We supply technical colleges with equipment for courses in robotics and run a yearly driving contest for them.
We invite designs for a small autonomous robot car on mecanum wheels that maps, sees, listens and speaks.

1. We need 500 cars a year.
2. A car may be at most 300 mm wide, 370 mm long and 350 mm high with its wireless aerials raised, and weigh at most 4.5 kg.
3. It drives in any direction and turns on the spot, indoors on flat, dry floors. It reaches 1 m/s straight ahead at any state of charge, climbs a 10° ramp head-on and has 15 mm clear under its body.
4. It runs for 1 hour on a charge at a mean draw of 40 W. Packs are 11.1 V lithium-ion, charged outside the car from our 12.6 V chargers (5.5 x 2.1 mm plug).
5. A student changes the pack without tools and with the car on its wheels. It can't go in reversed, and it stays in when the car reverses into a wall at top speed.
6. A laser scanner sees at least 320° of the room. The course walls are 300 mm high.
7. A forward camera tilts by hand from 20° down to 10° up. Its lens never touches a wall first.
8. It hears speech from every side and answers aloud.
9. Our software runs on the Jetson Nano developer kit (board 100 x 80 mm, holes on 86 x 58 mm, 5 V, 10 W). Its display and network sockets stay within reach.
10. One red button cuts the drives.
11. Students carry the car by its upper body. A teacher takes that off within five minutes, with a screwdriver at most.
12. The maker has an assembly shop with printers, mills and lathes, and suppliers for castings, mouldings, sheet metal, extrusions, springs, rubber, woodwork, circuit boards and finishing.

# The design

**Twenty newtons on one roller**

I size for a 4 kg car. On a true floor each wheel carries 10 N. I leave out suspension, because the floors are flat and a rigid chassis keeps scanner and wheels in a fixed relation. A rocking axle would even out the loads, but it splits the chassis in two. The price is that two diagonal wheels can end up with the whole car, 20 N each. That is my wheel load.

The ramp takes 4 × 9.81 × sin 10° = 6.8 N, and I allow 2 N for rolling. Over four wheels of 48.5 mm radius that is 0.11 N m each.

The wheels are 97 mm across, with twelve rollers at 45°. Each tread is 34.8 mm long and touches the floor over 15.7° either side of its middle. The rollers stand 30° apart, so contact passes on without a gap. Nine rollers would be fewer pieces, but their treads would need about 45 mm and taper to about 9.4 mm at the ends. The core is already that thick there, which leaves no rubber.

A TPU tread is moulded over a nylon core, which runs on a 1.95 mm stainless pin. The hub is two identical glass-filled nylon halves, back to back. With 24,000 rollers a year, moulding is the obvious process. The skewed pin seats are drilled afterwards, since moulding them would take a slanted core pin for each.

**Drive**

1 m/s needs 197 rpm. I buy 12 V gear motors that idle at 320 rpm, rated 0.35 N m by estimate and 1.0 N m at stall. On a nearly empty pack, at 9 V, they still idle at 240 rpm, or 1.2 m/s. A 200 rpm version would fall to 150 rpm and 0.76 m/s. Rated torque is three times what the ramp asks. At stall a wheel would push 1.0 / 0.0485 = 21 N against a normal load of 10 N, so a blocked wheel slips first; under 20 N, with friction above 1.5, it stalls and its driver cuts off, since rollers at 45° raise the force on the floor to 21 × √2 ≈ 30 N.

The output shafts lie in line with the wheels. Each motor is 62 mm long, and the tray is 156 mm wide inside, so 32 mm stays between their ends and no belt is needed. The wheel hangs on the gearbox's output bearing, with its middle 28.5 mm from the gearbox face and its contact wandering 11.5 mm either way: 20 × 40 = 800 N mm. The rollers' side thrust adds the drive torque, 350 N mm at its rating. An outboard bearing would relieve it but needs a frame outside the wheel. I keep the overhang, and the motor's supplier must confirm it. A turned aluminium coupling seats on the shaft's end, and four M3 screws hold the wheel to it.

**Body**

At this volume I choose laser-cut and bent 5052 aluminium over a moulded shell, which would need large tools. The chassis is a tray and a top plate of 2 mm; the upper body is 1.5 mm. Nose, roof, rear deck and side wings are one blank, carried by two side walls.

So many bends in a row don't land exactly, so I decide where the error goes. The right-hand feet locate the upper body, by a hole and a slot. The left-hand feet have 6.4 mm holes and float 1.6 mm each way under 10 mm screw flanges. The wings reach the walls through small angles with 6.5 mm holes. Once tight, they prop the overhanging deck, which students will use as a handle.

**Seeing and hearing**

A scanner low in the chassis would look into its own wheels. I put it on top, behind the middle, where its windows stand 204 mm above the floor, well under the 300 mm walls. The deck slopes 9°, so a separate 3 mm bracket between the walls holds the scanner level. The two aerials behind it cross the scan and each hide about 8°.

The camera tilts between two ears behind the nose panel. Wave washers hold it by friction, about 0.08 N m by estimate, while camera and cradle weigh under 60 g at under 20 mm, or 0.012 N m. The cradle's top edge and a tail stop on the panel at 30° down and 15° up. The lens reaches at most 152.4 mm ahead of the car's middle, the wheels 158.5 and the nose 172.

Six microphones sit in a ring under the roof, each sealed to its hole by foam. A boxed loudspeaker hangs on the left wall.

**A pack that stays in**

Loading from below would mean turning the car over. Instead the pack slides in from the tail, along a moulded channel on the chassis top. The two edges of its sole are 1.6 and 3 mm thick and the channel's lips match, so a reversed pack stops at the first lip.

The bad case is reversing into a wall. At 1.63 m/s, the idle speed on 12 V, the 0.36 kg pack carries 0.48 J. With the catch's hook at an estimated 500 N/mm, the force is √(2 × 0.48 × 500,000) ≈ 690 N, or 725 N on a full charge of 12.6 V. A 2 mm acetal strip would bend and let go, so the catch is an I-beam of acetal, pulled lengthwise between its hook and a steel pin. Its thumb tab ends 2 mm inside the backs of the wheels, so a flat wall can't press it.

Six 18650 cells give 11.1 V × 5.2 Ah = 58 Wh. With 85 % usable, that is 49 Wh, or 1.2 h at 40 W. Case and lid are flame-retardant PC-ABS, welded together, and the charging socket is in the lid.

**Power and leads**

The controller board is made for this car. It lies on the tray floor between the axles, with a fuse for each motor and a 5 V converter. The red button is rated 3 A and the car draws 9 A with everything at its rating, so the button works a main switch on the board.

The upper body's leads are tied along its walls and end in five plugs. Two come off through the arch in the nose panel, which also leaves display and network sockets open. The other three are reached from the tail with the pack out.

**Building and servicing it**

Clinch nuts go into the sheets before the powder coat. Motors and controller go into the tray. The top plate is fitted out with catch, channel and computer, then screwed on. Couplings and finished wheels follow, then the upper body, built on the scanner's bracket, and the pack last. A wheel comes off by four screws and leaves its coupling on the shaft.

**Against the list**

- Volume: the processes suit 500 a year; not costed.
- Size: met, 257 × 331 × 296 mm with the aerials raised, against 300 × 370 × 350.
- Mass: to be weighed. I budget 3.5 kg, and the pieces add up to nearer 3.9; both are under 4.5.
- Movement in any direction, and turning on the spot: the rollers allow it; control to be tested.
- Speed: 1.2 m/s idle at 9 V; under load to be tested.
- Ramp: met on motor torque; grip to be tested.
- Ground clearance: met, 22 mm against 15.
- Running time and mean draw: 1.2 h at an estimated 40 W, to be tested.
- Pack: voltage, charging plug, tool-free change and keying met. In the crash the catch's beam sees about 27 MPa at mid-span, but I estimate 59 MPa in its worst fillet against 65 for acetal. A hook over 600 N/mm uses that up: before release its stiffness must be worked out and the fillet enlarged to suit. To be tested.
- Scanner: met, about 343° free against 320° with the aerials raised, below the wall tops.
- Camera: range of tilt met, 30° down to 15° up against 20° and 10°, its friction to be tested; the lens lies behind nose and wheels at every angle.
- Speech: to be tested in a noisy hall.
- Computer: fits its holes, sockets open; met. Its jack keeps 5.09 − 2.9 × 0.073 = 4.88 V against 4.75 needed, to be measured.
- Red button: cuts the whole supply; met, though through a semiconductor switch, not a contact in the main line. It can fail closed and leave the drives live: before release the buyer must accept that, or a relay be added in series.
- Carrying, and removal in five minutes: to be tested. There are four thumb screws and five plugs.

The weak spots are my own trades. The nose meets a wall before the wheels do, and its sheet may bend. It would meet a student's shin or hand first too, and a bare edge can cut, so a push-on rubber edging covers it, in one 27 mm length on each side of the camera. Glue keeps it from being picked off. It adds 2 mm to the car's length and leaves 39 mm free, room for the bumper that the nose needs and the model lacks. A drop onto one wheel can bend the thin roller pins; the buyer must name the height, and the pins be sized for it. Without suspension, an uneven floor unloads two wheels and spoils sideways travel; the unevenness it can take is to be worked out.

design.py (build123d, millimetres) builds the pieces and their assembly, and ends with product, the parts list, where each made piece names the folder of its shop programs. Its other words: bodies: what moves as one, the first standing still; joins: how the copies of a body hold; joints: a tree, each at 0 in the pose drawn; after: joints that move first; holds_by: the pair that keeps a setting, or hand, or load; flexible: thin and springy; stops: copies that meet at the end of a range; rolls: how it runs on the floor; springs: their two ends; cables: drawn only; order: each copy with the way it comes from, and how far; show: about six seconds of the product at work; comes_out: pulls right out; along: threaded on before the wire is fixed; in_place: wound, tied or threaded where it sits; yearly: how many are made in a year; spec: the ratings, loads, sizes and flows of such a product; drives: what moves each axis. Part 1 of 3:

FILE: design.py
"""Autonomous contest car on four mecanum wheels. x to its right, y forward, z up; the origin is on the floor amid the wheels."""

from functools import cache
from itertools import combinations
from math import atan2, cos, degrees, radians, sin, sqrt, tan

from build123d import *


# Running gear
WHEELBASE, TRACK = 220, 213
WHEEL_D, WHEEL_W = 97, 44
AXLE_Z = WHEEL_D / 2
WHEELS = {"rear left": (-1, -1, -24), "rear right": (1, -1, -20), "front left": (-1, 1, 2), "front right": (1, 1, 8)}  # side, end, angle of roller 1
ROLLERS, ROLLER_SKEW, ROLLER_R = 12, 45, 41
TREAD_L, TREAD_D, TREAD_END_D = 34.8, 15, 11.6
CORE_L, CORE_D, CORE_END_D, CORE_GROOVE = 37.2, 10, 9.4, (2.6, 3.7, 0.6)  # a ring in each end: its radii and depth
CORE_BORE, CORE_LAND, CORE_MOUTH = 2.2, 12, 2.45  # the bore bears in the middle and has draft beyond
PIN_D, PIN_L, PIN_SEAT_D, KNURL_D, KNURL_L = 1.95, 50, 2, 2.02, 5  # rolling raises the knurl to 2.2
PIN_POINT, SEAT_MOUTH_D, DRILL_POINT = (0.4, 1.2), 2.6, 118  # point and countersink find each other from 0.7 aside
SEAT_DEPTHS = (12, 5.85)  # an open seat and a blind one, in whose cone the pin's point stops
SEAT_PHASE = 180 / ROLLERS  # so each open seat faces a blind one in the other half
LUG_D, LUG_GAP = 5, 37.8
LUG_ROOT, LUG_ROOT_AT = (3.2, 8.6), (40.6, 16.3)  # half axes and middle of the oval where a lug meets the rim
RIM_R, RIM_Z, RIM_CORNER = 47.5, 20, 6
LOBE, LOBE_CREST, LOBE_AT, LOBE_H = (3.6, 9), (1.2, 3), (45.5, 27), 2.5  # the rim swells behind each lug: half axes at foot and crest, radius and angle of its middle
HUB_WALL, HUB_WEB, DISH_R, DISH_TOP_R = 2.5, 3, 26, 28.3
HUB_BORE, HUB_BOLTS, HUB_BOLT_R = 12, 4, 11
PEG_D, PEG_H, PEG_R, PEG_ANGLE = 3, 2.5, 21.5, 15
RIB_T, RIB_FROM, RIB_TOP = 1.6, 17, 14
FLANGE_D, FLANGE_T, SLEEVE_D, SLEEVE_L, SPIGOT_L = 30, 5, 16, 13, 5.5  # coupling
SPIGOT_D, COUPLING_BORE, COUPLING_CHAMFER = HUB_BORE - 0.15, 6.02, 0.5
COUPLING_PILOT, COUPLING_VENT, REAM_SHORT = 5.8, 4, 0.3  # the shaft stops on the step between pilot and vent
SET_SCREW_Z, SET_SCREW_ANGLES = -HUB_WEB - FLANGE_T - SLEEVE_L / 2, (0, 90)  # the first bears on the flat
# 37 mm gear motor: six M3 on a 31 circle, boss 12, D shaft 6 x 5.5, 7 off centre
GEARBOX_D, GEARBOX_L, CAN_D, MOTOR_L = 37, 24, 36, 62
SHAFT_D, SHAFT_FLAT, SHAFT_L, BOSS_D, BOSS_L = 6, 2.5, 21, 12, 6
SHAFT_OFFSET, OFFSET_DIP, MOTOR_BOLT_R = 7, 30, 15.5
MOTOR_Y, MOTOR_Z = WHEELBASE / 2 - SHAFT_OFFSET * cos(radians(OFFSET_DIP)), AXLE_Z - SHAFT_OFFSET * sin(radians(OFFSET_DIP))
MOTOR_BOLTS = [(MOTOR_BOLT_R * cos(radians(a)), MOTOR_BOLT_R * sin(radians(a))) for a in (60, 120, 240, 300)]
SOCKET_REACH, SOCKET_DEPTH = 28, 54  # its lead's socket, from the shaft and behind the face
MOTOR_SOCKET = (12.7, 7.4)  # Micro-Fit 3.0, 2 x 3 poles, 5 A
MOTOR_TURN, MOTOR_TURN_ZS = (13.5, 68), [(28, -0.15), (27.5, 0.1), (33, 0.3), (38.5, 0.15), (37, -0.25)]  # its lead's turn: radius and middle; height and slope at each quarter

# Sheet and holes
PLATE, SHEET = 2, 1.5  # chassis and hood; each is bent at one thickness inside
M3_CLEAR, M4_CLEAR, CLINCH_D, SINK_D = 3.4, 4.5, 4.2, 6.9
COAT, COAT_ROOM = 0.07, 0.2  # powder on each face; a hole that is coated is cut so much wider
M3_COATED, M3_WIDE = M3_CLEAR + COAT_ROOM, 4.2  # coated, they leave a screw 0.23 and 0.53 each way; the wide ones meet nuts that lie across bends

# Chassis
HALF_W, HALF_L, TOP_Z, SKIRT_Z = 80, 157, 71, 35
FLOOR_Z, FLOOR_L, RAMP_L, RIM_W, RIM_TAIL_W = 22, 142, 12, 17, 13
RIM_END = HALF_L - 2 * PLATE - 0.5  # the rims end short of the skirts' bends
SHAFT_Z = HALF_W - PLATE - TRACK / 2  # the gearbox's face, from the middle of its wheel
SKIRT_SLOTS, SKIRT_SLOT_W = [(58, 75, 61.5), (60, 75, 56)], 2.2
NOTCH_W, NOTCH_Y, NOTCH_Z = 24, -151, 61
TAIL_SCREWS = [(s * 72.5, -148) for s in (-1, 1)]
TOP_SCREWS = TAIL_SCREWS + [(s * 69.5, y) for y in (-30, 70) for s in (-1, 1)]  # the forward four
REAR_FOOT, FRONT_FOOT = (68.5, -113), (69.5, 140)  # the front one
FEET = [(s * x, y) for x, y in (REAR_FOOT, FRONT_FOOT) for s in (-1, 1)]
FOOT_SLOT, FOOT_FLOAT_D, FOOT_PASS_D, THUMB_FLANGE_D = 6, 6.4, 5, 10  # the right feet locate the hood by a hole and a slot, and the left ones float 1.6 each way
SPARE_HOLES = [(s * 73, -74) for s in (-1, 1)]
HATCH_AT, HATCH = (47.5, -59), (25, 22, 6)  # its forward end
BUTTON_AT, BUTTON_D, BEZEL_D, BUTTON_TRAVEL = (-54, -138.5), 19, 22.4, 1.5  # 19 mm panel switch
POST_X, POST_Y, POST_D, POST_L, POST_THREAD = 36, -143.5, 7.1, 25, 9.5
GROMMETS, GROMMET_D, GROMMET_BORE = [(48, 16), (-19, 140)], 20, 16
PIGTAIL_SOCKETS, HOOD_SOCKET_AT = [(52, -38), (52, -22)], (52, -6)  # the hood's leads come off here, reached from the tail with the pack out
HOOD_SOCKET, HOOD_SOCKET_TOP, HOOD_CUTOUT, HOOD_PLUG_H = (13, 7, 17), 9, (17, 7.2), 7  # Micro-Fit 3.0, 2 x 4 poles
VENTS, VENT_PITCH, VENT_SIZE = 7, 8, (40, 3)

# Hood
ROOF_Z, ROOF_W, ROOF_REAR, ROOF_FRONT = 185, 75, -21, 86
ROOF_SCREWS = [(66.5, -14.5), (66.5, 78)]
RING_Y, LAMPS, LAMP_R, LAMP_HOLE, MICS, MIC_R, MIC_HOLE, RING_POST_R = 33.5, 12, 31.5, 2.4, 6, 37.5, 2.8, 42.5
NOSE_SLOPE, NOSE_L, NOSE_TAPER = 12, 86, 14
NOSE_NOTCH = [(30.5, NOSE_L), (30.5, 70), (23.5, 62)]
EDGING_L, EDGING_X, EDGING_GRIP, EDGING_WALL = 27, 43, 7, (2, 1.5)  # rubber on the nose's front edge, beside the notch: length, middle, hold on the sheet, walls before and beside it
NOSE_SLOTS = [((21.3, 14), (21.3, 48), 3.2), ((27, 54), (33, 59), 1.6), ((27, 9), (34, 4.5), 1.6)]
DECK_SLOPE, DECK_REAR, DECK_FRONT = 9, (56.5, -103), (77, -3)  # the ends of its bent edge
DECK_SCREW, DECK_SLOT = (64, -17.5), ((63, -23.5), (58, -64), 1.5)
KEYHOLE_D, KEYHOLE_Y, KEYWAY_W, KEYWAY_END = 78, -47.6, 24, -92.5
WING_BEND, WING_KNEE, WING_TAIL, WING_CREASE = 76, (13, 47), (-6, 34), ((110, 73), (130, 9))
BLADE_BEND, BLADE_TIP = 12, (53, 130)
STAY_FROM, STAY_L, STAY_STUB = 61, 48, 4  # a flange from the blade's lower edge toward the wall
STAY_GAP, ANGLE_L, ANGLE_LEG, ANGLE_HOLE, ANGLE_HOLE_D = 3, 20, 19, 12, 6.5  # an angle bridges the gap; its holes take up 1.75 each way
FIN_START, FIN_SPREAD, FIN_LEAN, FIN_PEAK, FIN_H = (56, -124.5), 17, 20, (2.5, 20), 53
FOOT_L, FOOT_X = 48, 75.5
WALL_Z, WALL_FLANGE, CHEEK_L = 74.5, 18, 62
PANEL_Y, PANEL_TOP, PANEL_FLANGE, PANEL_SCREWS = 148, 167, 19, (12, (90, 156))
BROW_W, BROW_Y, BROW_Z = 44, 159, 166  # it stands in the nose's notch, over the lens
PORT_WINDOW, PLUG_WINDOW = (92, 100), (7, 114)  # its width and its upper edge; left of this x it rises so high, for the USB plugs and a finger
SPEAKER, SPEAKER_AT, SPEAKER_HOLES, GILLS_AT = (70, 31, 16), (22, 96), (63, 24), (41, 150)
CHEEK_TIES, CHEEK_TIE_ROOM, WALL_TIE = [(22, 158), (34, 118)], (6.6, 4.7), (-5, 141)

# Lidar, camera, antennas
LIDAR_D, LIDAR_Y, LIDAR_Z, LIDAR_BASE_H, LIDAR_H, LIDAR_LEAD = 72.3, -69.5, 175, 15.3, 40, (39, 5)
LIDAR_WINDOWS, LIDAR_WINDOW_Z = [(-9, 19, 12.5), (-72, 12, 12)], 29  # lens and laser: angle, width, height
LIDAR_SCREWS = [(27 * cos(radians(a)), 27 * sin(radians(a))) for a in (30, 150, 270)]
BRACKET_T, BRACKET_Y, BRACKET_DROP, BRACKET_SCREWS = 3, (-36, 0), 23, [(-30, 159), (-6, 159)]
TAB_Y, TAB_W, TAB_PLAY, PRONG_X = 28, 8, 0.25, 54  # a tab in each wall keeps the lidar level within 0.3 degrees; the coats take 0.14 of its play
TIE_Y, TIE_ROOM, TIE_BAND = -22, (6.6, 7), (2.5, 1)
CAMERA_AT, CAMERA_BOARD, CAMERA_HOLES, CAMERA_TILT = (129, 142), 38, 28, (-30, 15)  # at every tilt the lens stays 4 behind the front skirt and 6 behind the wheels
CRADLE_W, CRADLE_H, CRADLE_FACE, CRADLE_DEPTH, CRADLE_TAIL = 46, 38.8, 9, 16, (8, 34)  # its top and its tail end the tilt on the nose panel
BUSH_D, BUSH_FLANGE, PIVOT_SHOULDER, PIVOT_THREAD = 5.5, (9, 1), (4, 4), 3  # the bushes' seats are drilled and reamed in one jig after bending, and plugged for the coat
BUSH_PRESS, BUSH_PLAY = 0.06, 0.08  # the play is what its bore keeps once it is pressed in
WAVE_WASHER, WAVE_BITE = (4.3, 8, 1.1), 0.1  # the ring that its waves fill, drawn into ear and head; the shoulder leaves it 0.7 over the coats: 32 N, and 0.08 N m for the pair
EAR_X, EAR_H, EAR_END, WINDOW_Z, LENS_ARCH = CRADLE_W / 2 + BUSH_FLANGE[1], 16, 6.5, 122, (10, 148)
ANTENNA_AT, ANTENNA_L, ANTENNA_D, KNUCKLE_Z, SWIVEL_Z = (49, -92), 127, 10, 27, 14
SMA_D, SMA_PITCH, SMA_HOLE = 6.35, 0.706, 6.5 + COAT_ROOM  # RP-SMA, 1/4-36; its hole finishes at 6.56

# Battery bay
GUIDE_W, GUIDE_WALL, GUIDE_H, GUIDE_REAR, GUIDE_FRONT = 48.5, 2.5, 7.5, -148, 38
LIP_X, LIP_L, LIP_PLAY, LIP_YS = 18.5, 16, 0.4, range(-130, 0, 32)
APRON_W, APRON_Y, APRON_RAMP = 23, -151.5, 8
NARROWS, NARROWS_PLAY = (7, 12), 0.15  # between these y the channel closes in on the sole, before the blades meet their socket
GUIDE_SCREWS = [(s * 13.5, y) for y in (-80, 16) for s in (-1, 1)]
GUIDE_PEGS = [(s * 13.5, -140) for s in (-1, 1)]
CATCH_W, CATCH_T, CATCH_TOP, CATCH_SWING = 10, 2, 70.6, 1.88
CATCH_TAB = (23, 0.5 - HALF_L)  # its width and its end, inside the skirt and 2 inside the wheels' backs
BEAM_W, BEAM_FROM, BEAM_DEPTH, BEAM_FLANGE, BEAM_WEB, BEAM_BOW = 16, -68, 17, 2.5, 2.6, 1.4
TONGUE, TONGUE_CREST, TONGUE_H, HOOK_H = (-121.5, -146), -132, 1.2, 2.6  # the crest lies past the first lips' ramps
PIVOT_Y, PIVOT_D, PIVOT_L, PIVOT_EYE = 45, 4, 28, 9.5  # a steel pin
PIVOT_Z = TOP_Z + PIVOT_D / 2 + 0.05
SPRING_D, SPRING_WIRE, SPRING_L, SPRING_FREE, SPRING_COILS = 5, 0.55, 17, 23, 12  # 4.2 N at the tab to start, 7 N to free the pack
PACK_W, PACK_L, PACK_Y, PACK_WALL = 73, 80, -14, 2  # the pack is home under the deck
SOLE_Z, SOLE_W, NECK_W, SHELF_Z, SEAM_Z, PACK_TOP = 73.7, 42.4, 36, 79.2, 92, 121.5
SOLE_EDGES = {-1: 1.6, 1: 3}  # left and right differ, and so do the lips: turned round, the pack stops at the first lip
LEAD_IN, LAND, RIDGE_H = 5, 0.6, 0.4  # the ramps of sole and lips, what they leave at the tip, and the lid's energy director
LOOP_W, LOOP_L, LOOP_H, LOOP_WALL, CHARGE_AT = 35, 23, 8, 2.5, (20, 28.5)
CELL_D, CELL_L, CELL_PITCH, BLADE_SOCKET = 18.8, 66, 18.5, (18, 17.6, 11)  # 18650 cells in their sleeve
CHARGE_PLUG_AT, CHARGE_PLUG = (-12, 20, 108), (5.8, 7.5, 4.2)  # JST XH, 2 poles, in a header on the protection board
BLADE_X, BLADE_Z, CONTACT_EARS, CONTACT_PEGS = 4, 88, [(s * 15, 32) for s in (-1, 1)], [(s * 6, 32) for s in (-1, 1)]
PACK_REAR, PACK_FRONT = PACK_Y - PACK_L / 2, PACK_Y + PACK_L / 2

# Boards
BOARD_T, BOARD_HOLE, BOARD_CORNER = 1.6, 3.2, 3
CONTROLLER, CONTROLLER_Z = (120, 96), FLOOR_Z + 8
CONTROLLER_HOLES = [(x, y) for x in (-55, 55) for y in (-43, 43)]
MOTOR_PLUG_X, BATTERY_PLUG, SUPPLY_PLUG, BRANCH_PLUG = HALF_W - PLATE - SOCKET_DEPTH, (52, 0), (52, 26), (53, 10)
SOCKET_PEGS = (10.7, 4.6)  # the wheel ports are Micro-Fit 3.0, 1 x 6 poles, 5 A: their two pegs, apart and from the board's edge
MIC_BOARD_D, RING_POST_L, RING_POST_THREAD, USB_ANGLE, FEED_ANGLE, SPEAKER_ANGLE = 96, 6, 3.2, 45, 73, 135
SEAL_SIZE, SEAL_WALL, SEAL_T = (10, 4.6), 2.5, 6  # squeezed by a quarter
MIC_BOARD_Z = ROOF_Z - RING_POST_L - BOARD_T
COMPUTER, COMPUTER_Y, COMPUTER_Z = (80, 100), 88, TOP_Z + 8  # Jetson Nano kit: 100 x 80, holes on 86 x 58; its ports face forward
COMPUTER_HOLES = [(x, y) for x in (-36, 22) for y in (-43, 43)]
JACK_Y, USB_YS, USB_ZS, PORT_X, PLUG_BODY = -33, (2, 19), (5.5, 13.5), 41, (10, 11)
USB_SHELL, USB_TONGUE, USB_DEPTH = (12, 12, 4.5), (8.4, 11.1, 1.8), 9  # USB A: length, width, height; pushed home, a plug's body stands 3 off the port
HEADER_AT, HEADER, HEADER_PINS, HEADER_PLUG_H = (-6.5, -46), (51, 5, 2.5), (49, 3.2, 6), 14
MODULE_X, MODULE_Z, MODULE, COOLER_SCREWS = -11, 6.6, (45, 70, 1.2), 32
SINK_H, FAN, FAN_BORE, FAN_SCREWS, GUARD_T, GUARD_SLOT, GUARD_BAR = 17, (40, 10), 38, 32, 1, 2.2, 0.8  # 40 mm fan, holes on 32 x 32
FAN_TOP = MODULE_Z + MODULE[2] + SINK_H + FAN[1]
CARD_AT, CARD, CARD_SOCKETS = (-18, -20), (22, 30, 2.5), [(-22, -32.5), (-14, -32.5)]
COMPUTER_PLACE = Pos(0, COMPUTER_Y, COMPUTER_Z) * Rot(0, 0, 90)

UP = (Align.CENTER, Align.CENTER, Align.MIN)
DOWN = (Align.CENTER, Align.CENTER, Align.MAX)
FLIP = Rot(180, 0, 0)


# Sketch and sheet metal features


def outline(corners):
    """A face through corners (u, v) or (u, v, radius)."""
    with BuildSketch(mode=Mode.PRIVATE) as face:
        Polygon(*[c[:2] for c in corners], align=None)
        for u, v, radius in (c for c in corners if len(c) == 3):
            fillet(face.vertices().sort_by_distance((u, v, 0))[0], radius)
    return face.sketch


def both(corners):
    """The corners of the right half, and their mirror images."""
    return [*corners, *((-c[0], *c[1:]) for c in reversed(corners))]


def flap(plane, a, b, angle):
    """The plane of a flange to the left of the edge a to b, turned up by angle: x runs along the edge."""
    a, b = plane.from_local_coords(a), plane.from_local_coords(b)
    return Plane(a, b - a, plane.z_dir.rotate(Axis((0, 0, 0), b - a), angle))


def seams(p, q):
    """The straight stretches that the rims of two faces share."""
    for e in p.edges().filter_by(GeomType.LINE):
        a, way = e @ 0, e % 0
        for f in q.outer_wire().edges().filter_by(GeomType.LINE):
            if all((f @ k - a).cross(way).length < 1e-4 for k in (0, 1)):
                low, high = sorted((f @ k - a).dot(way) for k in (0, 1))
                if min(high, e.length) - max(low, 0) > 1:
                    yield a + way * max(low, 0), a + way * min(high, e.length)


def fold(sketches, t, into):
    """Sheet t thick from the sketches of its facets, drawn on one skin up to the lines where they meet.
    Each such line becomes a bend of radius t. The first facet's metal lies toward into."""
    skins = [s.faces()[0] for s in sketches]
    flats, bends = list(skins), []
    normals = {0: Vector(into)}
    for i, j in combinations(range(len(skins)), 2):
        for a, b in seams(skins[i], skins[j]):
            way = (b - a).normalized()
            u, v = (way.cross(skins[k].normal_at()) for k in (i, j))
            u, v = (w if skins[k].is_inside((a + b) / 2 + w * 0.2) else -w for k, w in ((i, u), (j, v)))
            hinge, angle = Axis(a, v.cross(u)), 180 - u.get_angle(v)
            normals[j] = normals[i].rotate(Axis((0, 0, 0), hinge.direction), angle)
            reach = 2 * t if v.dot(normals[i]) > 0 else -t
            setback = abs(reach) * tan(radians(angle / 2))
            for k, w in ((i, u), (j, v)):
                near, far = a - way * t, b + way * t
                flats[k] = flats[k].cut(Face(Wire.make_polygon([near, far, far + w * setback, near + w * setback]))).faces().sort_by(SortBy.AREA)[-1]
            bends.append((i, j, a, b, u * setback, v * setback, reach, hinge.direction, angle))
    solids = [Solid.extrude(flat, normals[k] * t) for k, flat in enumerate(flats)]
    for i, j, a, b, u, v, reach, about, angle in bends:
        way, low, high = (b - a).normalized(), 0, (b - a).length
        for k, w in ((i, u), (j, v)):
            ends = [(Vector(p) - a).dot(way) for p in flats[k].vertices() if (Vector(p) - a - w).cross(way).length < 1e-4]
            low, high = max(low, min(ends)), min(high, max(ends))
        p, q, n = a + u + way * low, a + u + way * high, normals[i]
        solids.append(Solid.revolve(Face(Wire.make_polygon([p, q, q + n * t, p + n * t])), angle, Axis(p + n * reach, about)))
    return solids[0].fuse(*solids[1:], tol=1e-5).clean()


def turned(profile):
    """A solid of revolution about z through (r, z)."""
    with BuildPart(mode=Mode.PRIVATE) as body:
        with BuildSketch(Plane.XZ):
            add(outline(profile))
        revolve(axis=Axis.Z)
    return body.part


def level(z):
    return Plane.XY.offset(z)


def upright(x):
    """A plane along the car, in y and z."""
    return Plane.YZ.offset(x)


def across(y):
    """A plane across the car, in x and z."""
    return Plane.XZ.offset(-y)


NOSE = flap(level(ROOF_Z), (0, ROOF_FRONT), (1, ROOF_FRONT), -NOSE_SLOPE)
DECK = flap(level(ROOF_Z), (0, ROOF_REAR), (1, ROOF_REAR), DECK_SLOPE)
WING = flap(DECK, (-DECK_REAR[0], DECK_REAR[1]), (-DECK_FRONT[0], DECK_FRONT[1]), -WING_BEND)
BLADE = flap(WING, *WING_CREASE, -BLADE_BEND)
BLADE_EDGE = Vector(BLADE_TIP[0] - 2, BLADE_TIP[1] - 3).normalized()
STAY_ROOT = [tuple(Vector(0, 3) + BLADE_EDGE * u + BLADE_EDGE.rotate(Axis.Z, 90) * v)[:2] for u, v in ((STAY_FROM, 0), (STAY_FROM, STAY_STUB), (STAY_FROM + STAY_L, STAY_STUB), (STAY_FROM + STAY_L, 0))]
STAY_A, STAY_B = map(BLADE.from_local_coords, STAY_ROOT[1:3])
STAY = Plane(STAY_A, STAY_B - STAY_A, (STAY_B - STAY_A).cross(Vector(1, 0, 0)))  # square to the wall
STAY_W = (-ROOF_W - STAY.from_local_coords((ANGLE_L / 2, 0)).X) / STAY.y_dir.X
ANGLE_AT = STAY.from_local_coords((ANGLE_L / 2, STAY_W))
STAY_SCREW = tuple(ANGLE_AT + STAY.z_dir * ANGLE_HOLE)[1:]
CHEEK = Plane((ROOF_W, ROOF_FRONT, 0), (-sin(radians(NOSE_TAPER)), cos(radians(NOSE_TAPER)), 0), (cos(radians(NOSE_TAPER)), sin(radians(NOSE_TAPER)), 0))
FIN = flap(level(TOP_Z + SHEET), FIN_START, (FIN_START[0] + sin(radians(FIN_SPREAD)), FIN_START[1] + cos(radians(FIN_SPREAD))), 90 - FIN_LEAN)
PANEL_END = (PANEL_Y - CHEEK.offset(-SHEET).origin.Y) / cos(radians(NOSE_TAPER))  # along the cheek
PANEL_HOLES = [(PANEL_END - PANEL_SCREWS[0], z) for z in PANEL_SCREWS[1]]
SPEAKER_SCREWS = [(SPEAKER_AT[0] + a * SPEAKER_HOLES[0] / 2, SPEAKER_AT[1] + b * SPEAKER_HOLES[1] / 2) for a in (-1, 1) for b in (-1, 1)]
RING_POSTS = [(RING_POST_R * cos(radians(360 / MICS * k)), RING_POST_R * sin(radians(360 / MICS * k))) for k in range(MICS)]
MIC_SPOTS = [(MIC_R * sin(radians(360 / MICS * k)), MIC_R * cos(radians(360 / MICS * k))) for k in range(MICS)]


# Chassis


def make_tray():
    """Floor, motor walls and rims of the chassis."""
    rim_z, end = TOP_Z - PLATE, RIM_END
    with BuildPart() as tray:
        with BuildSketch(level(FLOOR_Z)) as floor:
            add(outline(both([(HALF_W - 6, -FLOOR_L), (HALF_W - 6, 3 - FLOOR_L), (HALF_W, 3 - FLOOR_L), (HALF_W, FLOOR_L - 3), (HALF_W - 6, FLOOR_L - 3), (HALF_W - 6, FLOOR_L)])))
            with Locations(*CONTROLLER_HOLES):
                Circle(CLINCH_D / 2, mode=Mode.SUBTRACT)
            with GridLocations(VENT_SIZE[0] + 10, VENT_PITCH, 2, VENTS):
                SlotOverall(*VENT_SIZE, mode=Mode.SUBTRACT)
        with BuildSketch(upright(HALF_W)) as wall:
            add(outline(both([(FLOOR_L - 3, FLOOR_Z), (FLOOR_L - 3, FLOOR_Z + 6), (FLOOR_L + 4, FLOOR_Z + 6, 2), (end, SKIRT_Z + 3, 2), (end, rim_z)])))
            for e in (-1, 1):
                with Locations((e * WHEELBASE / 2, AXLE_Z)):
                    Circle((BOSS_D + 0.1 + COAT_ROOM) / 2, mode=Mode.SUBTRACT)
                with Locations(*[(e * MOTOR_Y + y, MOTOR_Z + z) for y, z in MOTOR_BOLTS]):
                    Circle(M3_COATED / 2, mode=Mode.SUBTRACT)
        with BuildSketch(level(rim_z)) as rim:
            inner, tail, step = HALF_W - RIM_W, HALF_W - RIM_TAIL_W, BUTTON_AT[1] + 14
            add(outline([(HALF_W, -end), (HALF_W, end), (inner, end, 2), (inner, step + 4, 2), (tail, step, 2), (tail, -end, 2)]))
            with Locations(*[p for p in TOP_SCREWS + FEET if p[0] > 0]):
                Circle(CLINCH_D / 2, mode=Mode.SUBTRACT)
        with BuildSketch(flap(level(FLOOR_Z), (0, FLOOR_L), (1, FLOOR_L), 45)) as ramp:
            add(outline(both([(HALF_W - 6, 0), (HALF_W - 6, RAMP_L * sqrt(2), 2)])))
        sides = [s for k in (wall, rim) for s in (k.sketch, k.sketch.mirror(Plane.YZ))]
        add(fold([floor.sketch, ramp.sketch, ramp.sketch.mirror(Plane.XZ), *sides], PLATE, (0, 0, 1)))
    return tray.part


def make_chassis_top():
    """The plate that carries battery, computer and hood, with a skirt at each end."""
    slot, wide, notch = CATCH_W / 2 + 0.5, BEAM_W / 2 + 0.5, NOTCH_W / 2
    with BuildPart() as top:
        with BuildSketch(level(TOP_Z)) as plate:
            add(outline(both([(wide, PIVOT_Y + PIVOT_EYE / 2 + 1.5, 1), (wide, BEAM_FROM - 2), (slot, BEAM_FROM - 6), (slot, NOTCH_Y, 1), (notch, NOTCH_Y, 1),
                              (notch, -HALF_L), (HALF_W, -HALF_L), (HALF_W, HALF_L)])))
            for spots, d in ((TOP_SCREWS, M3_WIDE), (FEET, FOOT_PASS_D), (SPARE_HOLES + GUIDE_PEGS, 3.2), (GUIDE_SCREWS + CONTACT_EARS, CLINCH_D), ([(-y, COMPUTER_Y + x) for x, y in COMPUTER_HOLES], CLINCH_D),
                             ([(-POST_X, POST_Y), (POST_X, POST_Y)], POST_D), ([BUTTON_AT], BUTTON_D + 0.1 + COAT_ROOM), (GROMMETS, GROMMET_D), (PIGTAIL_SOCKETS, SMA_HOLE)):
                with Locations(*spots):
                    Circle(d / 2, mode=Mode.SUBTRACT)
            with Locations(*both([HATCH_AT])):
                RectangleRounded(*HATCH, mode=Mode.SUBTRACT)
            with Locations(HOOD_SOCKET_AT):
                Rectangle(*(v + COAT_ROOM for v in HOOD_CUTOUT), mode=Mode.SUBTRACT)
        with BuildSketch(across(-HALF_L)) as tail:
            add(outline(both([(notch, NOTCH_Z, 1.5), (notch, TOP_Z), (HALF_W, TOP_Z), (HALF_W, SKIRT_Z, 1)])))
            for x0, x1, z in SKIRT_SLOTS:
                with Locations((-(x0 + x1) / 2, z), ((x0 + x1) / 2, z)):
                    SlotOverall(x1 - x0, SKIRT_SLOT_W, mode=Mode.SUBTRACT)
        with BuildSketch(across(HALF_L)) as front:
            add(outline(both([(HALF_W, TOP_Z), (HALF_W, SKIRT_Z, 1)])))
        add(fold([plate.sketch, tail.sketch, front.sketch], PLATE, (0, 0, -1)))
    return top.part


# Hood


def make_cover():
    """Nose, microphone roof, lidar deck and both wings, from one blank. Stayed to the walls, the wings carry the overhanging deck."""
    tip = ROOF_W - NOSE_L * cos(radians(NOSE_SLOPE)) * tan(radians(NOSE_TAPER))
    edge, crease = (Vector(DECK_FRONT) - Vector(DECK_REAR)).length, (Vector(WING_CREASE[1]) - Vector(WING_CREASE[0])).length
    with BuildPart() as cover:
        with BuildSketch(level(ROOF_Z)) as roof:
            add(outline(both([(ROOF_W, ROOF_REAR), (ROOF_W, ROOF_FRONT)])))
            with Locations(*both(ROOF_SCREWS)):
                Circle(M3_WIDE / 2, mode=Mode.SUBTRACT)
            with Locations((0, RING_Y)):
                with PolarLocations(LAMP_R, LAMPS):
                    Circle(LAMP_HOLE / 2, mode=Mode.SUBTRACT)
                with Locations(*MIC_SPOTS):
                    Circle(MIC_HOLE / 2, mode=Mode.SUBTRACT)
                with Locations(*RING_POSTS):
                    Circle(CLINCH_D / 2, mode=Mode.SUBTRACT)
        with BuildSketch(NOSE) as nose:
            add(outline(both([(ROOF_W, 0), (tip, NOSE_L, 2), *((x, y, 1) for x, y in NOSE_NOTCH)])))
            for a, b, width in NOSE_SLOTS:
                for s in (-1, 1):
                    SlotCenterPoint((s * (a[0] + b[0]) / 2, (a[1] + b[1]) / 2), (s * b[0], b[1]), width, mode=Mode.SUBTRACT)
        with BuildSketch(DECK) as deck:
            add(outline(both([DECK_REAR, DECK_FRONT, (ROOF_W - 1, DECK_FRONT[1]), (ROOF_W - 1, 0)])))
            with Locations((0, KEYHOLE_Y)):
                Circle(KEYHOLE_D / 2, mode=Mode.SUBTRACT)
            add(outline(both([(KEYWAY_W / 2, KEYWAY_END, 5), (KEYWAY_W / 2, KEYHOLE_Y)])), mode=Mode.SUBTRACT)
            with Locations(*both([DECK_SCREW])):
                Circle(M3_WIDE / 2, mode=Mode.SUBTRACT)
            with Locations(*both([ANTENNA_AT])):
                Circle(SMA_HOLE / 2, mode=Mode.SUBTRACT)
            a, b, width = DECK_SLOT
            for s in (-1, 1):
                SlotCenterPoint((s * (a[0] + b[0]) / 2, (a[1] + b[1]) / 2), (s * b[0], b[1]), width, mode=Mode.SUBTRACT)
        with BuildSketch(WING) as wing:
            add(outline([(0, 0), (edge, 0), (edge, 4.5), WING_CREASE[1], WING_CREASE[0], (*WING_KNEE, 10), (*WING_TAIL, 3), (0, 4.5)]))
        with BuildSketch(BLADE) as blade:
            add(outline([(0, 0), (0, 3), *STAY_ROOT, (BLADE_TIP[0] - 2, BLADE_TIP[1], 1.5), (BLADE_TIP[0] + 3, BLADE_TIP[1], 1.5), (crease, 3), (crease, 0)]))
        with BuildSketch(STAY) as stay:
            add(outline([(0, 0), (STAY_L, 0), (STAY_L, STAY_STUB), (ANGLE_L, STAY_W - STAY_GAP, 3), (0, STAY_W - STAY_GAP, 2)]))
            with Locations((ANGLE_L / 2, STAY_W - ANGLE_HOLE)):
                Circle(CLINCH_D / 2, mode=Mode.SUBTRACT)
        sides = [s for k in (wing, blade, stay) for s in (k.sketch, k.sketch.mirror(Plane.YZ))]
        add(fold([roof.sketch, nose.sketch, deck.sketch, *sides], SHEET, (0, 0, -1)))
    return cover.part


def make_stay_angle():
    """Ties a wing's stay to the wall wherever the cover's bends have left it; alike at both ends and both legs."""
    half = ANGLE_L / 2
    with BuildPart() as angle:
        with BuildSketch() as shelf:
            add(outline([(0, -half), (ANGLE_LEG, -half, 3), (ANGLE_LEG, half, 3), (0, half)]))
            with Locations((ANGLE_HOLE, 0)):
                Circle(ANGLE_HOLE_D / 2, mode=Mode.SUBTRACT)
        with BuildSketch(upright(0)) as leg:
            add(outline(both([(half, -ANGLE_LEG, 3), (half, 0)])))
            with Locations((0, -ANGLE_HOLE)):
                Circle(ANGLE_HOLE_D / 2, mode=Mode.SUBTRACT)
        add(fold([shelf.sketch, leg.sketch], SHEET, (0, 0, -1)))
    return angle.part


def crease_at(height):
    """Where the fin meets the wall, so high up the fin: in the fin's plane."""
    return ((ROOF_W - FIN.from_local_coords((0, height)).X) / FIN.x_dir.X, height)


def side_wall(locates):
    """A wall of the hood, on the right, with its fin, cheek, feet and roof flange. Its feet either locate the hood or float."""
    under, foot_z = ROOF_Z - SHEET, TOP_Z + SHEET
    kink = ROOF_REAR + SHEET * tan(radians(DECK_SLOPE / 2))
    inner, tab = ROOF_W - WALL_FLANGE, ROOF_W - 5
    low, high = crease_at((WALL_Z - foot_z) / cos(radians(FIN_LEAN))), crease_at(FIN_H)
    a, b = (Vector(p.Y, p.Z) for p in map(FIN.from_local_coords, (low, high)))
    on, off = (b - a).normalized() * 3, (b - a).normalized().rotate(Axis.Z, -90) * 3
    relief = [tuple(p)[:2] for p in (b + on - off, b + on + off, b + off, b)]
    heel, toe = FIN.from_local_coords((FOOT_L, 0)), [CHEEK.from_local_coords((u, foot_z)) for u in (CHEEK_L - 22, CHEEK_L)]
    with BuildPart() as support:
        with BuildSketch(upright(ROOF_W)) as wall:
            ear = BRACKET_Y[0] - 1
            add(outline([(a.X, a.Y), (ROOF_FRONT, WALL_Z), (ROOF_FRONT, under - 5), (ROOF_FRONT - 3, under - 5), (ROOF_FRONT - 3, under), (kink + 2, under), (kink + 2, under - 10, 2),
                         (ear, under - 13, 3), (ear, LIDAR_Z - BRACKET_DROP - 2, 3), *relief]))
            with Locations(*BRACKET_SCREWS):
                Circle(M3_CLEAR / 2, mode=Mode.SUBTRACT)
            with Locations(*SPEAKER_SCREWS):
                Circle(M3_COATED / 2, mode=Mode.SUBTRACT)
            with Locations(WALL_TIE), GridLocations(TIE_ROOM[0] + TIE_BAND[1], 0, 2, 1):
                Circle(M3_CLEAR / 2, mode=Mode.SUBTRACT)
            with Locations(STAY_SCREW):
                Circle(CLINCH_D / 2, mode=Mode.SUBTRACT)
            with Locations(SPEAKER_AT), GridLocations(VENT_PITCH, 0, VENTS, 1):
                SlotOverall(22, VENT_SIZE[1], rotation=90, mode=Mode.SUBTRACT)
            with Locations((TAB_Y, LIDAR_Z - BRACKET_T / 2)):
                Rectangle(TAB_W + 3 * TAB_PLAY, BRACKET_T + 2 * TAB_PLAY, mode=Mode.SUBTRACT)
            with Locations(GILLS_AT), GridLocations(VENT_PITCH, 0, VENTS, 1):
                SlotOverall(*VENT_SIZE, rotation=65, mode=Mode.SUBTRACT)
        with BuildSketch(level(under)) as flange:
            add(outline([(inner, kink), (tab, kink), (tab, kink + 2), (ROOF_W, kink + 2), (ROOF_W, ROOF_FRONT - 3), (inner, ROOF_FRONT - 3, 2)]))
            with Locations(*ROOF_SCREWS):
                Circle(CLINCH_D / 2, mode=Mode.SUBTRACT)
        with BuildSketch(DECK.offset(-SHEET)) as lug:
            start = DECK.to_local_coords(Vector(0, kink, under)).Y
            add(outline([(inner, start), (inner, DECK_SCREW[1] - 6, 4), (tab, DECK_SCREW[1] - 6, 4), (tab, start)]))
            with Locations(DECK_SCREW):
                Circle(CLINCH_D / 2, mode=Mode.SUBTRACT)
        with BuildSketch(FIN) as fin:
            add(outline([(0, 0), (FOOT_L, 0), (FOOT_L, low[1]), low, high, (*FIN_PEAK, 1.5), (0, low[1])]))
        with BuildSketch(level(foot_z)) as rear_foot:
            add(outline([FIN_START, (FIN_START[0] + 2, FIN_START[1] - 0.6), (FOOT_X, FIN_START[1] + 1, 2), (FOOT_X, heel.Y - 1.7, 1), (heel.X, heel.Y)]))
            with Locations(REAR_FOOT):
                Circle((M3_COATED if locates else FOOT_FLOAT_D) / 2, mode=Mode.SUBTRACT)
        with BuildSketch(CHEEK) as cheek:
            drop = CHEEK_L * cos(radians(NOSE_TAPER)) * tan(radians(NOSE_SLOPE))
            add(outline([(0, WALL_Z), (CHEEK_L - 22, WALL_Z), (CHEEK_L - 22, foot_z), (CHEEK_L, foot_z), (CHEEK_L, under - 2 - drop, 2), (14, under - 5), (0, under - 5)]))
            with Locations(*PANEL_HOLES):
                Circle(M3_COATED / 2, mode=Mode.SUBTRACT)
            with Locations(*CHEEK_TIES), GridLocations(0, CHEEK_TIE_ROOM[0] + TIE_BAND[1], 1, 2):
                Circle(M3_CLEAR / 2, mode=Mode.SUBTRACT)
        with BuildSketch(level(foot_z)) as front_foot:
            out = [p + CHEEK.z_dir * 14 for p in toe]
            add(outline([(toe[0].X, toe[0].Y), (out[0].X, out[0].Y, 2), (out[1].X, out[1].Y, 2), (toe[1].X, toe[1].Y)]))
            with Locations(FRONT_FOOT):
                if locates:
                    SlotOverall(FOOT_SLOT, M3_COATED, rotation=90, mode=Mode.SUBTRACT)
                else:
                    Circle(FOOT_FLOAT_D / 2, mode=Mode.SUBTRACT)
        add(fold([k.sketch for k in (wall, flange, lug, fin, rear_foot, cheek, front_foot)], SHEET, (-1, 0, 0)))
    return support.part


def make_right_support():
    return side_wall(locates=True)


def make_left_support():
    with BuildPart() as support:
        add(side_wall(locates=False))
        mirror(about=Plane.YZ, mode=Mode.REPLACE)
    return support.part


def make_nose_panel():
    """Closes the hood in front. The camera hangs behind it between two ears, and an arch below opens on the computer's ports."""
    side = CHEEK.offset(-SHEET)
    corner = side.from_local_coords((PANEL_END, 0)).X
    y, z = CAMERA_AT
    low, high, clear = z - EAR_H / 2, z + EAR_H / 2, EAR_X + 4
    arch, brow, relief, rear = PORT_WINDOW[0] / 2, BROW_W / 2, BROW_Z - 2 * SHEET, PANEL_END - PANEL_FLANGE
    with BuildPart() as panel:
        with BuildSketch(across(PANEL_Y)) as face:
            rim = both([(arch, WALL_Z, 1), (corner, WALL_Z), (corner, PANEL_TOP), (brow + 2, PANEL_TOP, 1), (brow + 2, relief, 0.8), (brow, relief, 0.8), (brow, BROW_Z)])
            add(outline([*rim, (-arch, PLUG_WINDOW[1], 3), (*PLUG_WINDOW, 3), (PLUG_WINDOW[0], PORT_WINDOW[1], 2), (arch, PORT_WINDOW[1], 3)]))
            add(outline(both([(clear, high + 2, 0.8), (clear, high), (EAR_X, high), (EAR_X, low), (clear, low), (clear, WINDOW_Z, 3)])), mode=Mode.SUBTRACT)
            with Locations((0, LENS_ARCH[1])):
                Circle(LENS_ARCH[0], mode=Mode.SUBTRACT)
        with BuildSketch(level(BROW_Z)) as guard:
            add(outline(both([(brow, PANEL_Y), (brow, BROW_Y, 4)])))
        with BuildSketch(side) as flange:
            add(outline([(PANEL_END, WALL_Z), (PANEL_END, PANEL_TOP), (rear, PANEL_TOP, 2), (rear, WALL_Z, 2)]))
            with Locations(*PANEL_HOLES):
                Circle(CLINCH_D / 2, mode=Mode.SUBTRACT)
            with Locations((rear, z)):  # lets the key through to the pivot screw
                Circle(5, mode=Mode.SUBTRACT)
        with BuildSketch(upright(EAR_X)) as ear:
            add(outline([(PANEL_Y, low), (y - EAR_END, low, 6), (y - EAR_END, high, 6), (PANEL_Y, high)]))
            with Locations(CAMERA_AT):
                Circle(BUSH_D / 2, mode=Mode.SUBTRACT)
        sides = [s for k in (flange, ear) for s in (k.sketch, k.sketch.mirror(Plane.YZ))]
        add(fold([face.sketch, guard.sketch, *sides], SHEET, (0, -1, 0)))
    return panel.part


def make_camera_cradle():
    """Tilts about its origin. Its bends lead it in between the bushes, and the ears grip it by the coats' 0.3 until its screws are in."""
    w, h = CRADLE_W / 2, CRADLE_H / 2
    side, (tail_w, tail_l) = w - 4, CRADLE_TAIL
    with BuildPart() as cradle:
        with BuildSketch(across(CRADLE_FACE)) as face:
            add(outline([(-side, -h, 2), (side - tail_w, -h, 2), (side - tail_w, -tail_l, 2), (side, -tail_l, 2), *both([(side, -11), (w, -11), (w, 11), (side, 11), (side, h, 2)])]))
            Circle(9, mode=Mode.SUBTRACT)
            with GridLocations(CAMERA_HOLES, CAMERA_HOLES, 2, 2):
                Circle(CLINCH_D / 2, mode=Mode.SUBTRACT)
        with BuildSketch(upright(w)) as arm:
            add(outline([(CRADLE_FACE, -11), (CRADLE_FACE, 11), (CRADLE_FACE - CRADLE_DEPTH, 11, 6), (CRADLE_FACE - CRADLE_DEPTH, -11, 6)]))
            Circle(CLINCH_D / 2, mode=Mode.SUBTRACT)
        add(fold([face.sketch, arm.sketch, arm.sketch.mirror(Plane.YZ)], SHEET, (0, -1, 0)))
    return cradle.part


def make_lidar_bracket():
    """Holds the lidar level in the sloping deck. Each wall is hung on a tab before its screws go in."""
    half, seat = ROOF_W - SHEET, LIDAR_D / 2 - 1
    rear, front = BRACKET_Y
    near, far, lead_in = TAB_Y - TAB_W / 2, TAB_Y + TAB_W / 2, 1
    prong = [(half - 8, front, 1.4), (half - 8, front + BRACKET_T, 1.4), (half - 0.3, front + BRACKET_T + 6, 2), (half - 0.3, near), (ROOF_W, near, lead_in), (ROOF_W, far, lead_in), (PRONG_X + 6, far, 4)]
    with BuildPart() as bracket:
        with BuildSketch(level(LIDAR_Z)) as plate:
            add(outline(both([(seat - 5, LIDAR_Y + 6), (half - 6, rear, 4), (half, rear), (half, front), *prong, (PRONG_X, front, 8), (28, front - 12, 8)])))
            with Locations((0, TIE_Y)), GridLocations(TIE_ROOM[0] + TIE_BAND[1], 0, 2, 1):
                Circle(M3_CLEAR / 2, mode=Mode.SUBTRACT)
            with Locations((0, LIDAR_Y)):
                Circle(seat)
                Circle(16, mode=Mode.SUBTRACT)
                with Locations(*LIDAR_SCREWS):
                    Circle(M3_COATED / 2, mode=Mode.SUBTRACT)
        with BuildSketch(upright(half)) as leg:
            add(outline([(rear, LIDAR_Z), (rear, LIDAR_Z - BRACKET_DROP, 2), (front, LIDAR_Z - BRACKET_DROP, 2), (front, LIDAR_Z)]))
            with Locations(*BRACKET_SCREWS):
                Circle(CLINCH_D / 2, mode=Mode.SUBTRACT)
        add(fold([plate.sketch, leg.sketch, leg.sketch.mirror(Plane.YZ)], BRACKET_T, (0, 0, -1)))
    return bracket.part


# Wheels: the axle is z, the middle of the wheel z = 0


def roller_plane(hand):
    """A roller on the x axis of a right-hand (1) or left-hand (-1) wheel turns about this plane's z."""
    return Plane((ROLLER_R, 0, 0), (1, 0, 0), (0, hand * sin(radians(ROLLER_SKEW)), cos(radians(ROLLER_SKEW))))


@cache
def hub_moulding(hand):
    """Half a hub as moulded. Two alike meet back to back, the pegs of each in the holes of the other."""
    corner = degrees(atan2(hand * RIM_Z * tan(radians(ROLLER_SKEW)), ROLLER_R))
    under, crest = RIM_Z - HUB_WALL, WHEEL_W / 2
    with BuildPart(mode=Mode.PRIVATE) as lug:
        with BuildSketch(roller_plane(hand).offset(LUG_GAP / 2)):
            Circle(LUG_D / 2)
        with BuildSketch(level(RIM_Z)), Locations((LUG_ROOT_AT[0], hand * LUG_ROOT_AT[1])):
            Ellipse(*LUG_ROOT)
        loft()
    with BuildPart(mode=Mode.PRIVATE) as lobe:
        for z, size in ((under + 0.2, LOBE), (under - LOBE_H, LOBE_CREST)):
            with BuildSketch(level(z)), PolarLocations(LOBE_AT[0], 1, hand * LOBE_AT[1]):
                Ellipse(*size)
        loft()
    with BuildPart(mode=Mode.PRIVATE) as rib:
        for z, start, t in ((HUB_WEB - 1, RIB_FROM, RIB_T), (RIB_TOP, DISH_TOP_R - 0.6, RIB_T - 0.4)):
            with BuildSketch(level(z)):
                add(outline([(start, -t / 2), (DISH_TOP_R, -t / 2), (DISH_TOP_R, t / 2), (start, t / 2)]))
        loft()
    with BuildPart() as hub:
        add(turned([(HUB_BORE / 2, 0), (DISH_R + HUB_WALL, 0, 1), (DISH_TOP_R + HUB_WALL - 0.4, under, 1.5), (RIM_R + 2, under), (RIM_R + 2, RIM_Z), (DISH_TOP_R + 4.5, RIM_Z),
                    (DISH_TOP_R + HUB_WALL, crest), (DISH_TOP_R, crest), (DISH_R, HUB_WEB, 1.5), (HUB_BORE / 2, HUB_WEB)]))
        with PolarLocations(0, ROLLERS, SEAT_PHASE):
            add(lug.part + lobe.part)
        with PolarLocations(0, ROLLERS):
            add(rib.part)
        for z, less in ((-PEG_H, 0.6), (crest + 1, -0.1)):  # the twelve-sided rim, with its draft
            with BuildSketch(level(z)) as rim:
                RegularPolygon(RIM_R + 0.2 - less, ROLLERS, rotation=corner + SEAT_PHASE)
                fillet(rim.vertices(), RIM_CORNER)
        loft(mode=Mode.INTERSECT)
        with BuildSketch(), PolarLocations(PEG_R, 2, PEG_ANGLE):
            Circle(PEG_D / 2 - 0.05)
        extrude(amount=-PEG_H)
        chamfer(hub.edges().group_by(Axis.Z)[0], 0.4)
        with BuildSketch():
            with PolarLocations(PEG_R, 2, -PEG_ANGLE):
                Circle(PEG_D / 2 + 0.05)
            with PolarLocations(HUB_BOLT_R, HUB_BOLTS, 45):
                Circle(M3_CLEAR / 2)
        extrude(amount=HUB_WEB, mode=Mode.SUBTRACT)
    return hub.part


def pin_seat(depth):
    """A drilled and countersunk hole from z = 0."""
    r, mouth = PIN_SEAT_D / 2, SEAT_MOUTH_D / 2
    return turned([(0, -0.1), (mouth + 0.1, -0.1), (r, mouth - r), (r, depth), (0, depth + r / tan(radians(DRILL_POINT / 2)))])


def hub_half(hand):
    """Open and blind seats take turns: each pin goes in through one half and stops in the other."""
    with BuildPart() as hub:
        add(hub_moulding(hand))
        for k, depth in enumerate(SEAT_DEPTHS):
            with PolarLocations(0, ROLLERS // 2, SEAT_PHASE + k * 360 / ROLLERS), Locations(roller_plane(hand).offset(LUG_GAP / 2)):
                add(pin_seat(depth), mode=Mode.SUBTRACT)
    return hub.part


def make_right_hub():
    return hub_half(1)


def make_left_hub():
    return hub_half(-1)


def make_roller_core():
    """The roller's plain bearing. Its barrel keys the tread, and its ends stand out as red rings."""
    end, bore, mouth, land = CORE_L / 2, CORE_BORE / 2, CORE_MOUTH / 2, CORE_LAND / 2
    inner, outer, depth = CORE_GROOVE
    face = [(mouth, end), (inner, end), (inner + 0.2, end - depth), (outer - 0.2, end - depth), (outer, end), (CORE_END_D / 2, end, 0.4)]
    with BuildPart() as core:
        with BuildSketch(Plane.XZ):
            add(outline([(bore, -land), *((r, -z, *corner) for r, z, *corner in face), (CORE_D / 2, 0), *reversed(face), (bore, land)]))
        revolve(axis=Axis.Z)
    return core.part

def make_roller_tread():
    """Its arc lies on the wheel's rolling circle."""
    end = TREAD_L / 2
    neck = CORE_D / 2 - (CORE_D - CORE_END_D) / 2 * TREAD_L / CORE_L
    with BuildPart() as tread:
        with BuildSketch(Plane.XZ):
            with BuildLine():
                ThreePointArc((TREAD_END_D / 2, -end), (TREAD_D / 2, 0), (TREAD_END_D / 2, end))
                Polyline((TREAD_END_D / 2, end), (neck, end), (CORE_D / 2, 0), (neck, -end), (TREAD_END_D / 2, -end))
            make_face()
        revolve(axis=Axis.Z)
    return tread.part


def pin_profile():
    r, end, head = PIN_D / 2, PIN_L / 2, KNURL_D / 2
    return [(0, -end), (r - PIN_POINT[0], -end), (r, PIN_POINT[1] - end), (r, end - KNURL_L - 0.2), (head, end - KNURL_L), (head, end - 0.2), (head - 0.2, end), (0, end)]


def make_roller_pin():
    """Its knurled end bites into the open seat as its point stops in the blind one."""
    with BuildPart() as pin:
        add(turned(pin_profile()))
    return pin.part


def make_coupling():
    """Pushed on until the shaft's end seats, 1.5 clear of the gearbox's boss; its spigot centres both hub halves."""
    back, end, tip = -HUB_WEB - FLANGE_T, -HUB_WEB - FLANGE_T - SLEEVE_L, SPIGOT_L - HUB_WEB
    bore, sleeve, flange, spigot, c = COUPLING_BORE / 2, SLEEVE_D / 2, FLANGE_D / 2, SPIGOT_D / 2, COUPLING_CHAMFER
    seat, pilot, vent = SHAFT_Z + SHAFT_L, COUPLING_PILOT / 2, COUPLING_VENT / 2
    with BuildPart() as coupling:
        add(turned([(bore + c, end), (sleeve - c, end), (sleeve, end + c), (sleeve, back, 0.4), (flange - c, back), (flange, back + c), (flange, -HUB_WEB - c), (flange - c, -HUB_WEB),
                    (spigot, -HUB_WEB), (spigot, tip - c), (spigot - c, tip), (vent, tip), (vent, seat), (pilot, seat), (pilot, seat - REAM_SHORT), (bore, seat - REAM_SHORT), (bore, end + c)]))
        with BuildSketch(level(back)), PolarLocations(HUB_BOLT_R, HUB_BOLTS, 45):
            Circle(3 / 2)
        extrude(amount=FLANGE_T, mode=Mode.SUBTRACT)
        for angle in SET_SCREW_ANGLES:
            with BuildSketch(Plane.YZ.rotated((0, 0, angle))), Locations((0, SET_SCREW_Z)):
                Circle(4 / 2)
            extrude(amount=sleeve, mode=Mode.SUBTRACT)
    return coupling.part


def make_hub_plate():
    """Spreads the wheel screws' load over the plastic."""
    with BuildPart() as plate:
        with BuildSketch():
            Circle(FLANGE_D / 2 + 1)
            Circle(SHAFT_D / 2, mode=Mode.SUBTRACT)
            with PolarLocations(HUB_BOLT_R, HUB_BOLTS, 45):
                Circle(M3_CLEAR / 2, mode=Mode.SUBTRACT)
        extrude(amount=SHEET)
    return plate.part


# Battery bay


def lip_z(side):
    return SOLE_Z + SOLE_EDGES[side] + LIP_PLAY


def lip_cores(side):
    """The room under the lips of one side, open through the guide's floor; it rises at the mouth, where the first lip has its ramp."""
    inside, top, mouth = GUIDE_W / 2 - GUIDE_WALL, TOP_Z + GUIDE_H, LIP_YS[0] - LIP_L / 2
    with BuildPart(mode=Mode.PRIVATE) as cores:
        with BuildSketch(level(TOP_Z)), Locations(*[(side * (LIP_X + inside) / 2, y) for y in LIP_YS]):
            Rectangle(inside - LIP_X + 1.2, LIP_L + 1.2)
        extrude(amount=GUIDE_H, taper=3)
        with BuildSketch(Plane.YZ):
            add(outline([(GUIDE_REAR, TOP_Z), (GUIDE_FRONT, TOP_Z), (GUIDE_FRONT, lip_z(side)), (mouth + LEAD_IN, lip_z(side)), (mouth, top - LAND), (GUIDE_REAR, top - LAND)]))
        extrude(amount=GUIDE_W, both=True, mode=Mode.INTERSECT)
    return cores.part


def pivot_pocket():
    """The bearing of the catch's pin, which the chassis top closes from below."""
    r = PIVOT_D / 2 + 0.12
    with BuildPart(mode=Mode.PRIVATE) as pocket:
        with BuildSketch(Plane.YZ):
            add(outline([(PIVOT_Y - r - 0.05, TOP_Z), (PIVOT_Y + r + 0.05, TOP_Z), (PIVOT_Y + r, PIVOT_Z), (PIVOT_Y - r, PIVOT_Z)]))
            with Locations((PIVOT_Y, PIVOT_Z)):
                Circle(r)
            with Locations((PIVOT_Y, TOP_Z)):
                Rectangle(2 * PIVOT_D, 2, align=(Align.CENTER, Align.MAX), mode=Mode.SUBTRACT)
        extrude(amount=PIVOT_L / 2 + 0.3, both=True)
    return pocket.part


def make_battery_guide():
    """A channel whose lips hold the pack's sole down. Its apron and first lips lead the pack in, and it narrows before the blades."""
    half, floor, window = GUIDE_W / 2, TOP_Z + GUIDE_WALL, CATCH_W / 2 + 0.6
    wide, fork, prong = BEAM_W / 2 + 0.6, PIVOT_L / 2 + 3.5, PIVOT_Y + PIVOT_D / 2 + 3.5
    inside, narrow = half - GUIDE_WALL, SOLE_W / 2 + NARROWS_PLAY - (SHELF_Z - TOP_Z) * tan(radians(1))
    with BuildPart() as guide:
        with BuildSketch(level(TOP_Z)):
            add(outline(both([(APRON_W / 2, APRON_Y, 0.8), (APRON_W / 2, GUIDE_REAR, 2.5), (half, GUIDE_REAR, 1.2), (half, GUIDE_FRONT, 1.2), (fork, GUIDE_FRONT, 1), (fork, prong, 1), (wide, prong, 1), (wide, GUIDE_FRONT - 1, 0.8)])))
            add(outline(both([(window, TONGUE[1] - 0.6, 0.8), (window, TONGUE[0] + 1, 0.8)])), mode=Mode.SUBTRACT)
            with Locations((0, PACK_REAR - 4)):
                RectangleRounded(2 * wide, 13.5, 0.8, mode=Mode.SUBTRACT)
        extrude(amount=GUIDE_WALL, taper=1)
        with BuildSketch(Plane.YZ):
            add(outline([(APRON_Y, TOP_Z + LAND), (APRON_Y + APRON_RAMP, floor), (APRON_Y, floor)]))
        extrude(amount=GUIDE_W, both=True, mode=Mode.SUBTRACT)
        with BuildSketch(level(TOP_Z)), Locations(*both([(half - GUIDE_WALL / 2, (GUIDE_REAR + PACK_FRONT) / 2)])):
            RectangleRounded(GUIDE_WALL, PACK_FRONT - GUIDE_REAR, 1.2)
        extrude(amount=GUIDE_H, taper=1)
        with BuildSketch(level(TOP_Z)):
            add(outline([(inside + 1, NARROWS[0]), (inside + 1, PACK_FRONT - 1.5), (narrow, PACK_FRONT - 1.5), (narrow, NARROWS[1]), (inside + 0.1, NARROWS[0])]))
            mirror(about=Plane.YZ)
        extrude(amount=GUIDE_H, taper=1)
        for side in SOLE_EDGES:
            with BuildSketch(level(lip_z(side))), Locations(*[(side * (LIP_X + half - 1) / 2, y) for y in LIP_YS]):
                RectangleRounded(half - 1 - LIP_X, LIP_L, 1)
            extrude(amount=TOP_Z + GUIDE_H - lip_z(side), taper=2)
            add(lip_cores(side), mode=Mode.SUBTRACT)
        with Locations(*[(x, y, floor) for x, y in CONTACT_PEGS]):
            Cone(1.47, 1.43, 2, align=UP)
        with BuildSketch(level(floor - 0.5)), Locations(*both([((wide + fork) / 2 - 0.2, PIVOT_Y)])):
            RectangleRounded(fork - wide - 1, PIVOT_D + 5.5, 1.5)
        extrude(amount=PIVOT_D + 0.2, taper=3)
        add(pivot_pocket(), mode=Mode.SUBTRACT)
        with Locations(*[(x, y, floor) for x, y in GUIDE_SCREWS]):
            CounterSinkHole(M3_CLEAR / 2, SINK_D / 2, counter_sink_angle=90)
        with Locations(*[(x, y, floor) for x, y in CONTACT_EARS]):
            Hole(M3_CLEAR / 2)
        with BuildSketch(level(TOP_Z)), Locations(*GUIDE_PEGS):
            Circle(2.8 / 2)
        extrude(amount=-PLATE, taper=3)
    return guide.part


def make_battery_catch():
    """A sprung lever under the guide. Its hook holds the pack home, and its tongue brakes the pack at the mouth; the thumb tab sinks both."""
    hook, crest, tongue, tab_end = PACK_REAR - 0.4, SOLE_Z + HOOK_H, SOLE_Z + TONGUE_H, CATCH_TAB[1]
    under, keel, seat, nose = CATCH_TOP - CATCH_T, CATCH_TOP - BEAM_DEPTH, TOP_Z - POST_L + SPRING_L, PIVOT_Y + 2
    span = [(PIVOT_Y - 12, CATCH_TOP), (PIVOT_Y - 30, CATCH_TOP - BEAM_BOW), (hook + 26, CATCH_TOP - BEAM_BOW), (hook + 8, CATCH_TOP)]
    back = [(PIVOT_Y, PIVOT_Z + 1), (PIVOT_Y - PIVOT_EYE / 2 + 0.5, PIVOT_Z + 1), (PIVOT_Y - PIVOT_EYE / 2 - 1.2, CATCH_TOP, 3), *span,
            (hook + 7, TOP_Z), (hook, TOP_Z, 2.4), (hook, crest), (hook - 2, crest), (hook - 10, CATCH_TOP),
            (TONGUE[0], CATCH_TOP), (TONGUE[0], SOLE_Z - 0.3), (TONGUE_CREST, tongue), (TONGUE[1], SOLE_Z - 1.2), (TONGUE[1], CATCH_TOP), (NOTCH_Y - 2, CATCH_TOP)]
    belly = [(NOTCH_Y - 2, under), (TONGUE[1] + 2, under), (TONGUE[1] + 2, SOLE_Z - 2.9), (TONGUE_CREST, tongue - CATCH_T), (TONGUE[0] - 2, SOLE_Z - 2), (TONGUE[0] - 2, under), (hook - 20, under),
             *((y, z - BEAM_FLANGE) for y, z in [(hook - 10, CATCH_TOP), *reversed(span), (nose, CATCH_TOP)]), (nose, PIVOT_Z)]
    sole = [(POST_Y - 5, seat), (POST_Y + 8, seat), (hook - 12, keel), (PIVOT_Y - 16, keel), (nose, keel + 8)]
    web = [(PIVOT_Y + PIVOT_EYE / 2 - 0.5, PIVOT_Z - 0.5), (nose - 1, under + 1), (PIVOT_Y - 30, under), (hook - 1.4, under), (hook - 1.4, crest - 1.5), (hook - 2.5, crest - 1.5), (hook - 9.5, under + 1), (TONGUE[0] - 1, under + 1), (TONGUE[0] - 1, SOLE_Z - 1.2),
           (TONGUE_CREST, tongue - 1), (TONGUE[1] + 1, SOLE_Z - 2), (TONGUE[1] + 1, under + 1), (NOTCH_Y - 2.5, under + 1), (NOTCH_Y - 2.5, under - 0.5),
           (POST_Y - 4, seat + 1), *((y, z + 1) for y, z in sole[1:-1]), (nose - 1, keel + 8.5)]
    with BuildPart() as catch:
        with BuildSketch(Plane.YZ):  # upper flange, with the eye, the pad that rests on the guide, the cored hook and the tongue
            add(outline(back + belly))
            add(outline([(hook - 2.8, CATCH_TOP, 0.6), (hook - 2.8, crest - 2.8, 0.6), (hook - 6.6, CATCH_TOP, 0.6)]), mode=Mode.SUBTRACT)
            with Locations((PIVOT_Y, PIVOT_Z)):
                Circle(PIVOT_EYE / 2)
        extrude(amount=BEAM_W / 2, both=True, taper=1)
        with BuildSketch(level(keel)):
            add(outline([(CATCH_W / 2, -HALF_L), (BEAM_W, -HALF_L), (BEAM_W, BEAM_FROM + 4), (CATCH_W / 2, BEAM_FROM - 3)]))
            mirror(about=Plane.YZ)
        extrude(amount=2 * BEAM_DEPTH, mode=Mode.SUBTRACT)
        with BuildSketch(Plane.YZ):  # lower flange, whose tail is the spring's seat
            add(outline([*sole, *((y, z + CATCH_T) for y, z in reversed(sole))]))
        extrude(amount=CATCH_W / 2, both=True, taper=1)
        with BuildSketch(Plane.YZ):  # web
            add(outline(web))
        extrude(amount=BEAM_WEB / 2, both=True)
        with BuildSketch(Plane.YZ):  # thumb tab
            add(outline([(NOTCH_Y - 0.7, under), (NOTCH_Y - 0.7, CATCH_TOP), (tab_end, CATCH_TOP, 1.5), (tab_end, under)]))
        extrude(amount=CATCH_TAB[0] / 2, both=True, taper=0.7)
        with BuildSketch(Plane.YZ), Locations((tab_end + 2, under - 0.25)):  # it stops on the floor of the skirt's notch
            Rectangle(3.5, 1.5)
        extrude(amount=CATCH_TAB[0] / 2 - 1.5, both=True, taper=0.7)
        with Locations((0, POST_Y, seat + 0.5)):  # it centres the spring
            Cone(1.5, 1.9, 3, align=DOWN)
        with BuildSketch(Plane.YZ), Locations((PIVOT_Y, PIVOT_Z)):  # it grips the pin
            Circle(PIVOT_D / 2 - 0.03)
        extrude(amount=BEAM_W, both=True, mode=Mode.SUBTRACT)
    return catch.part
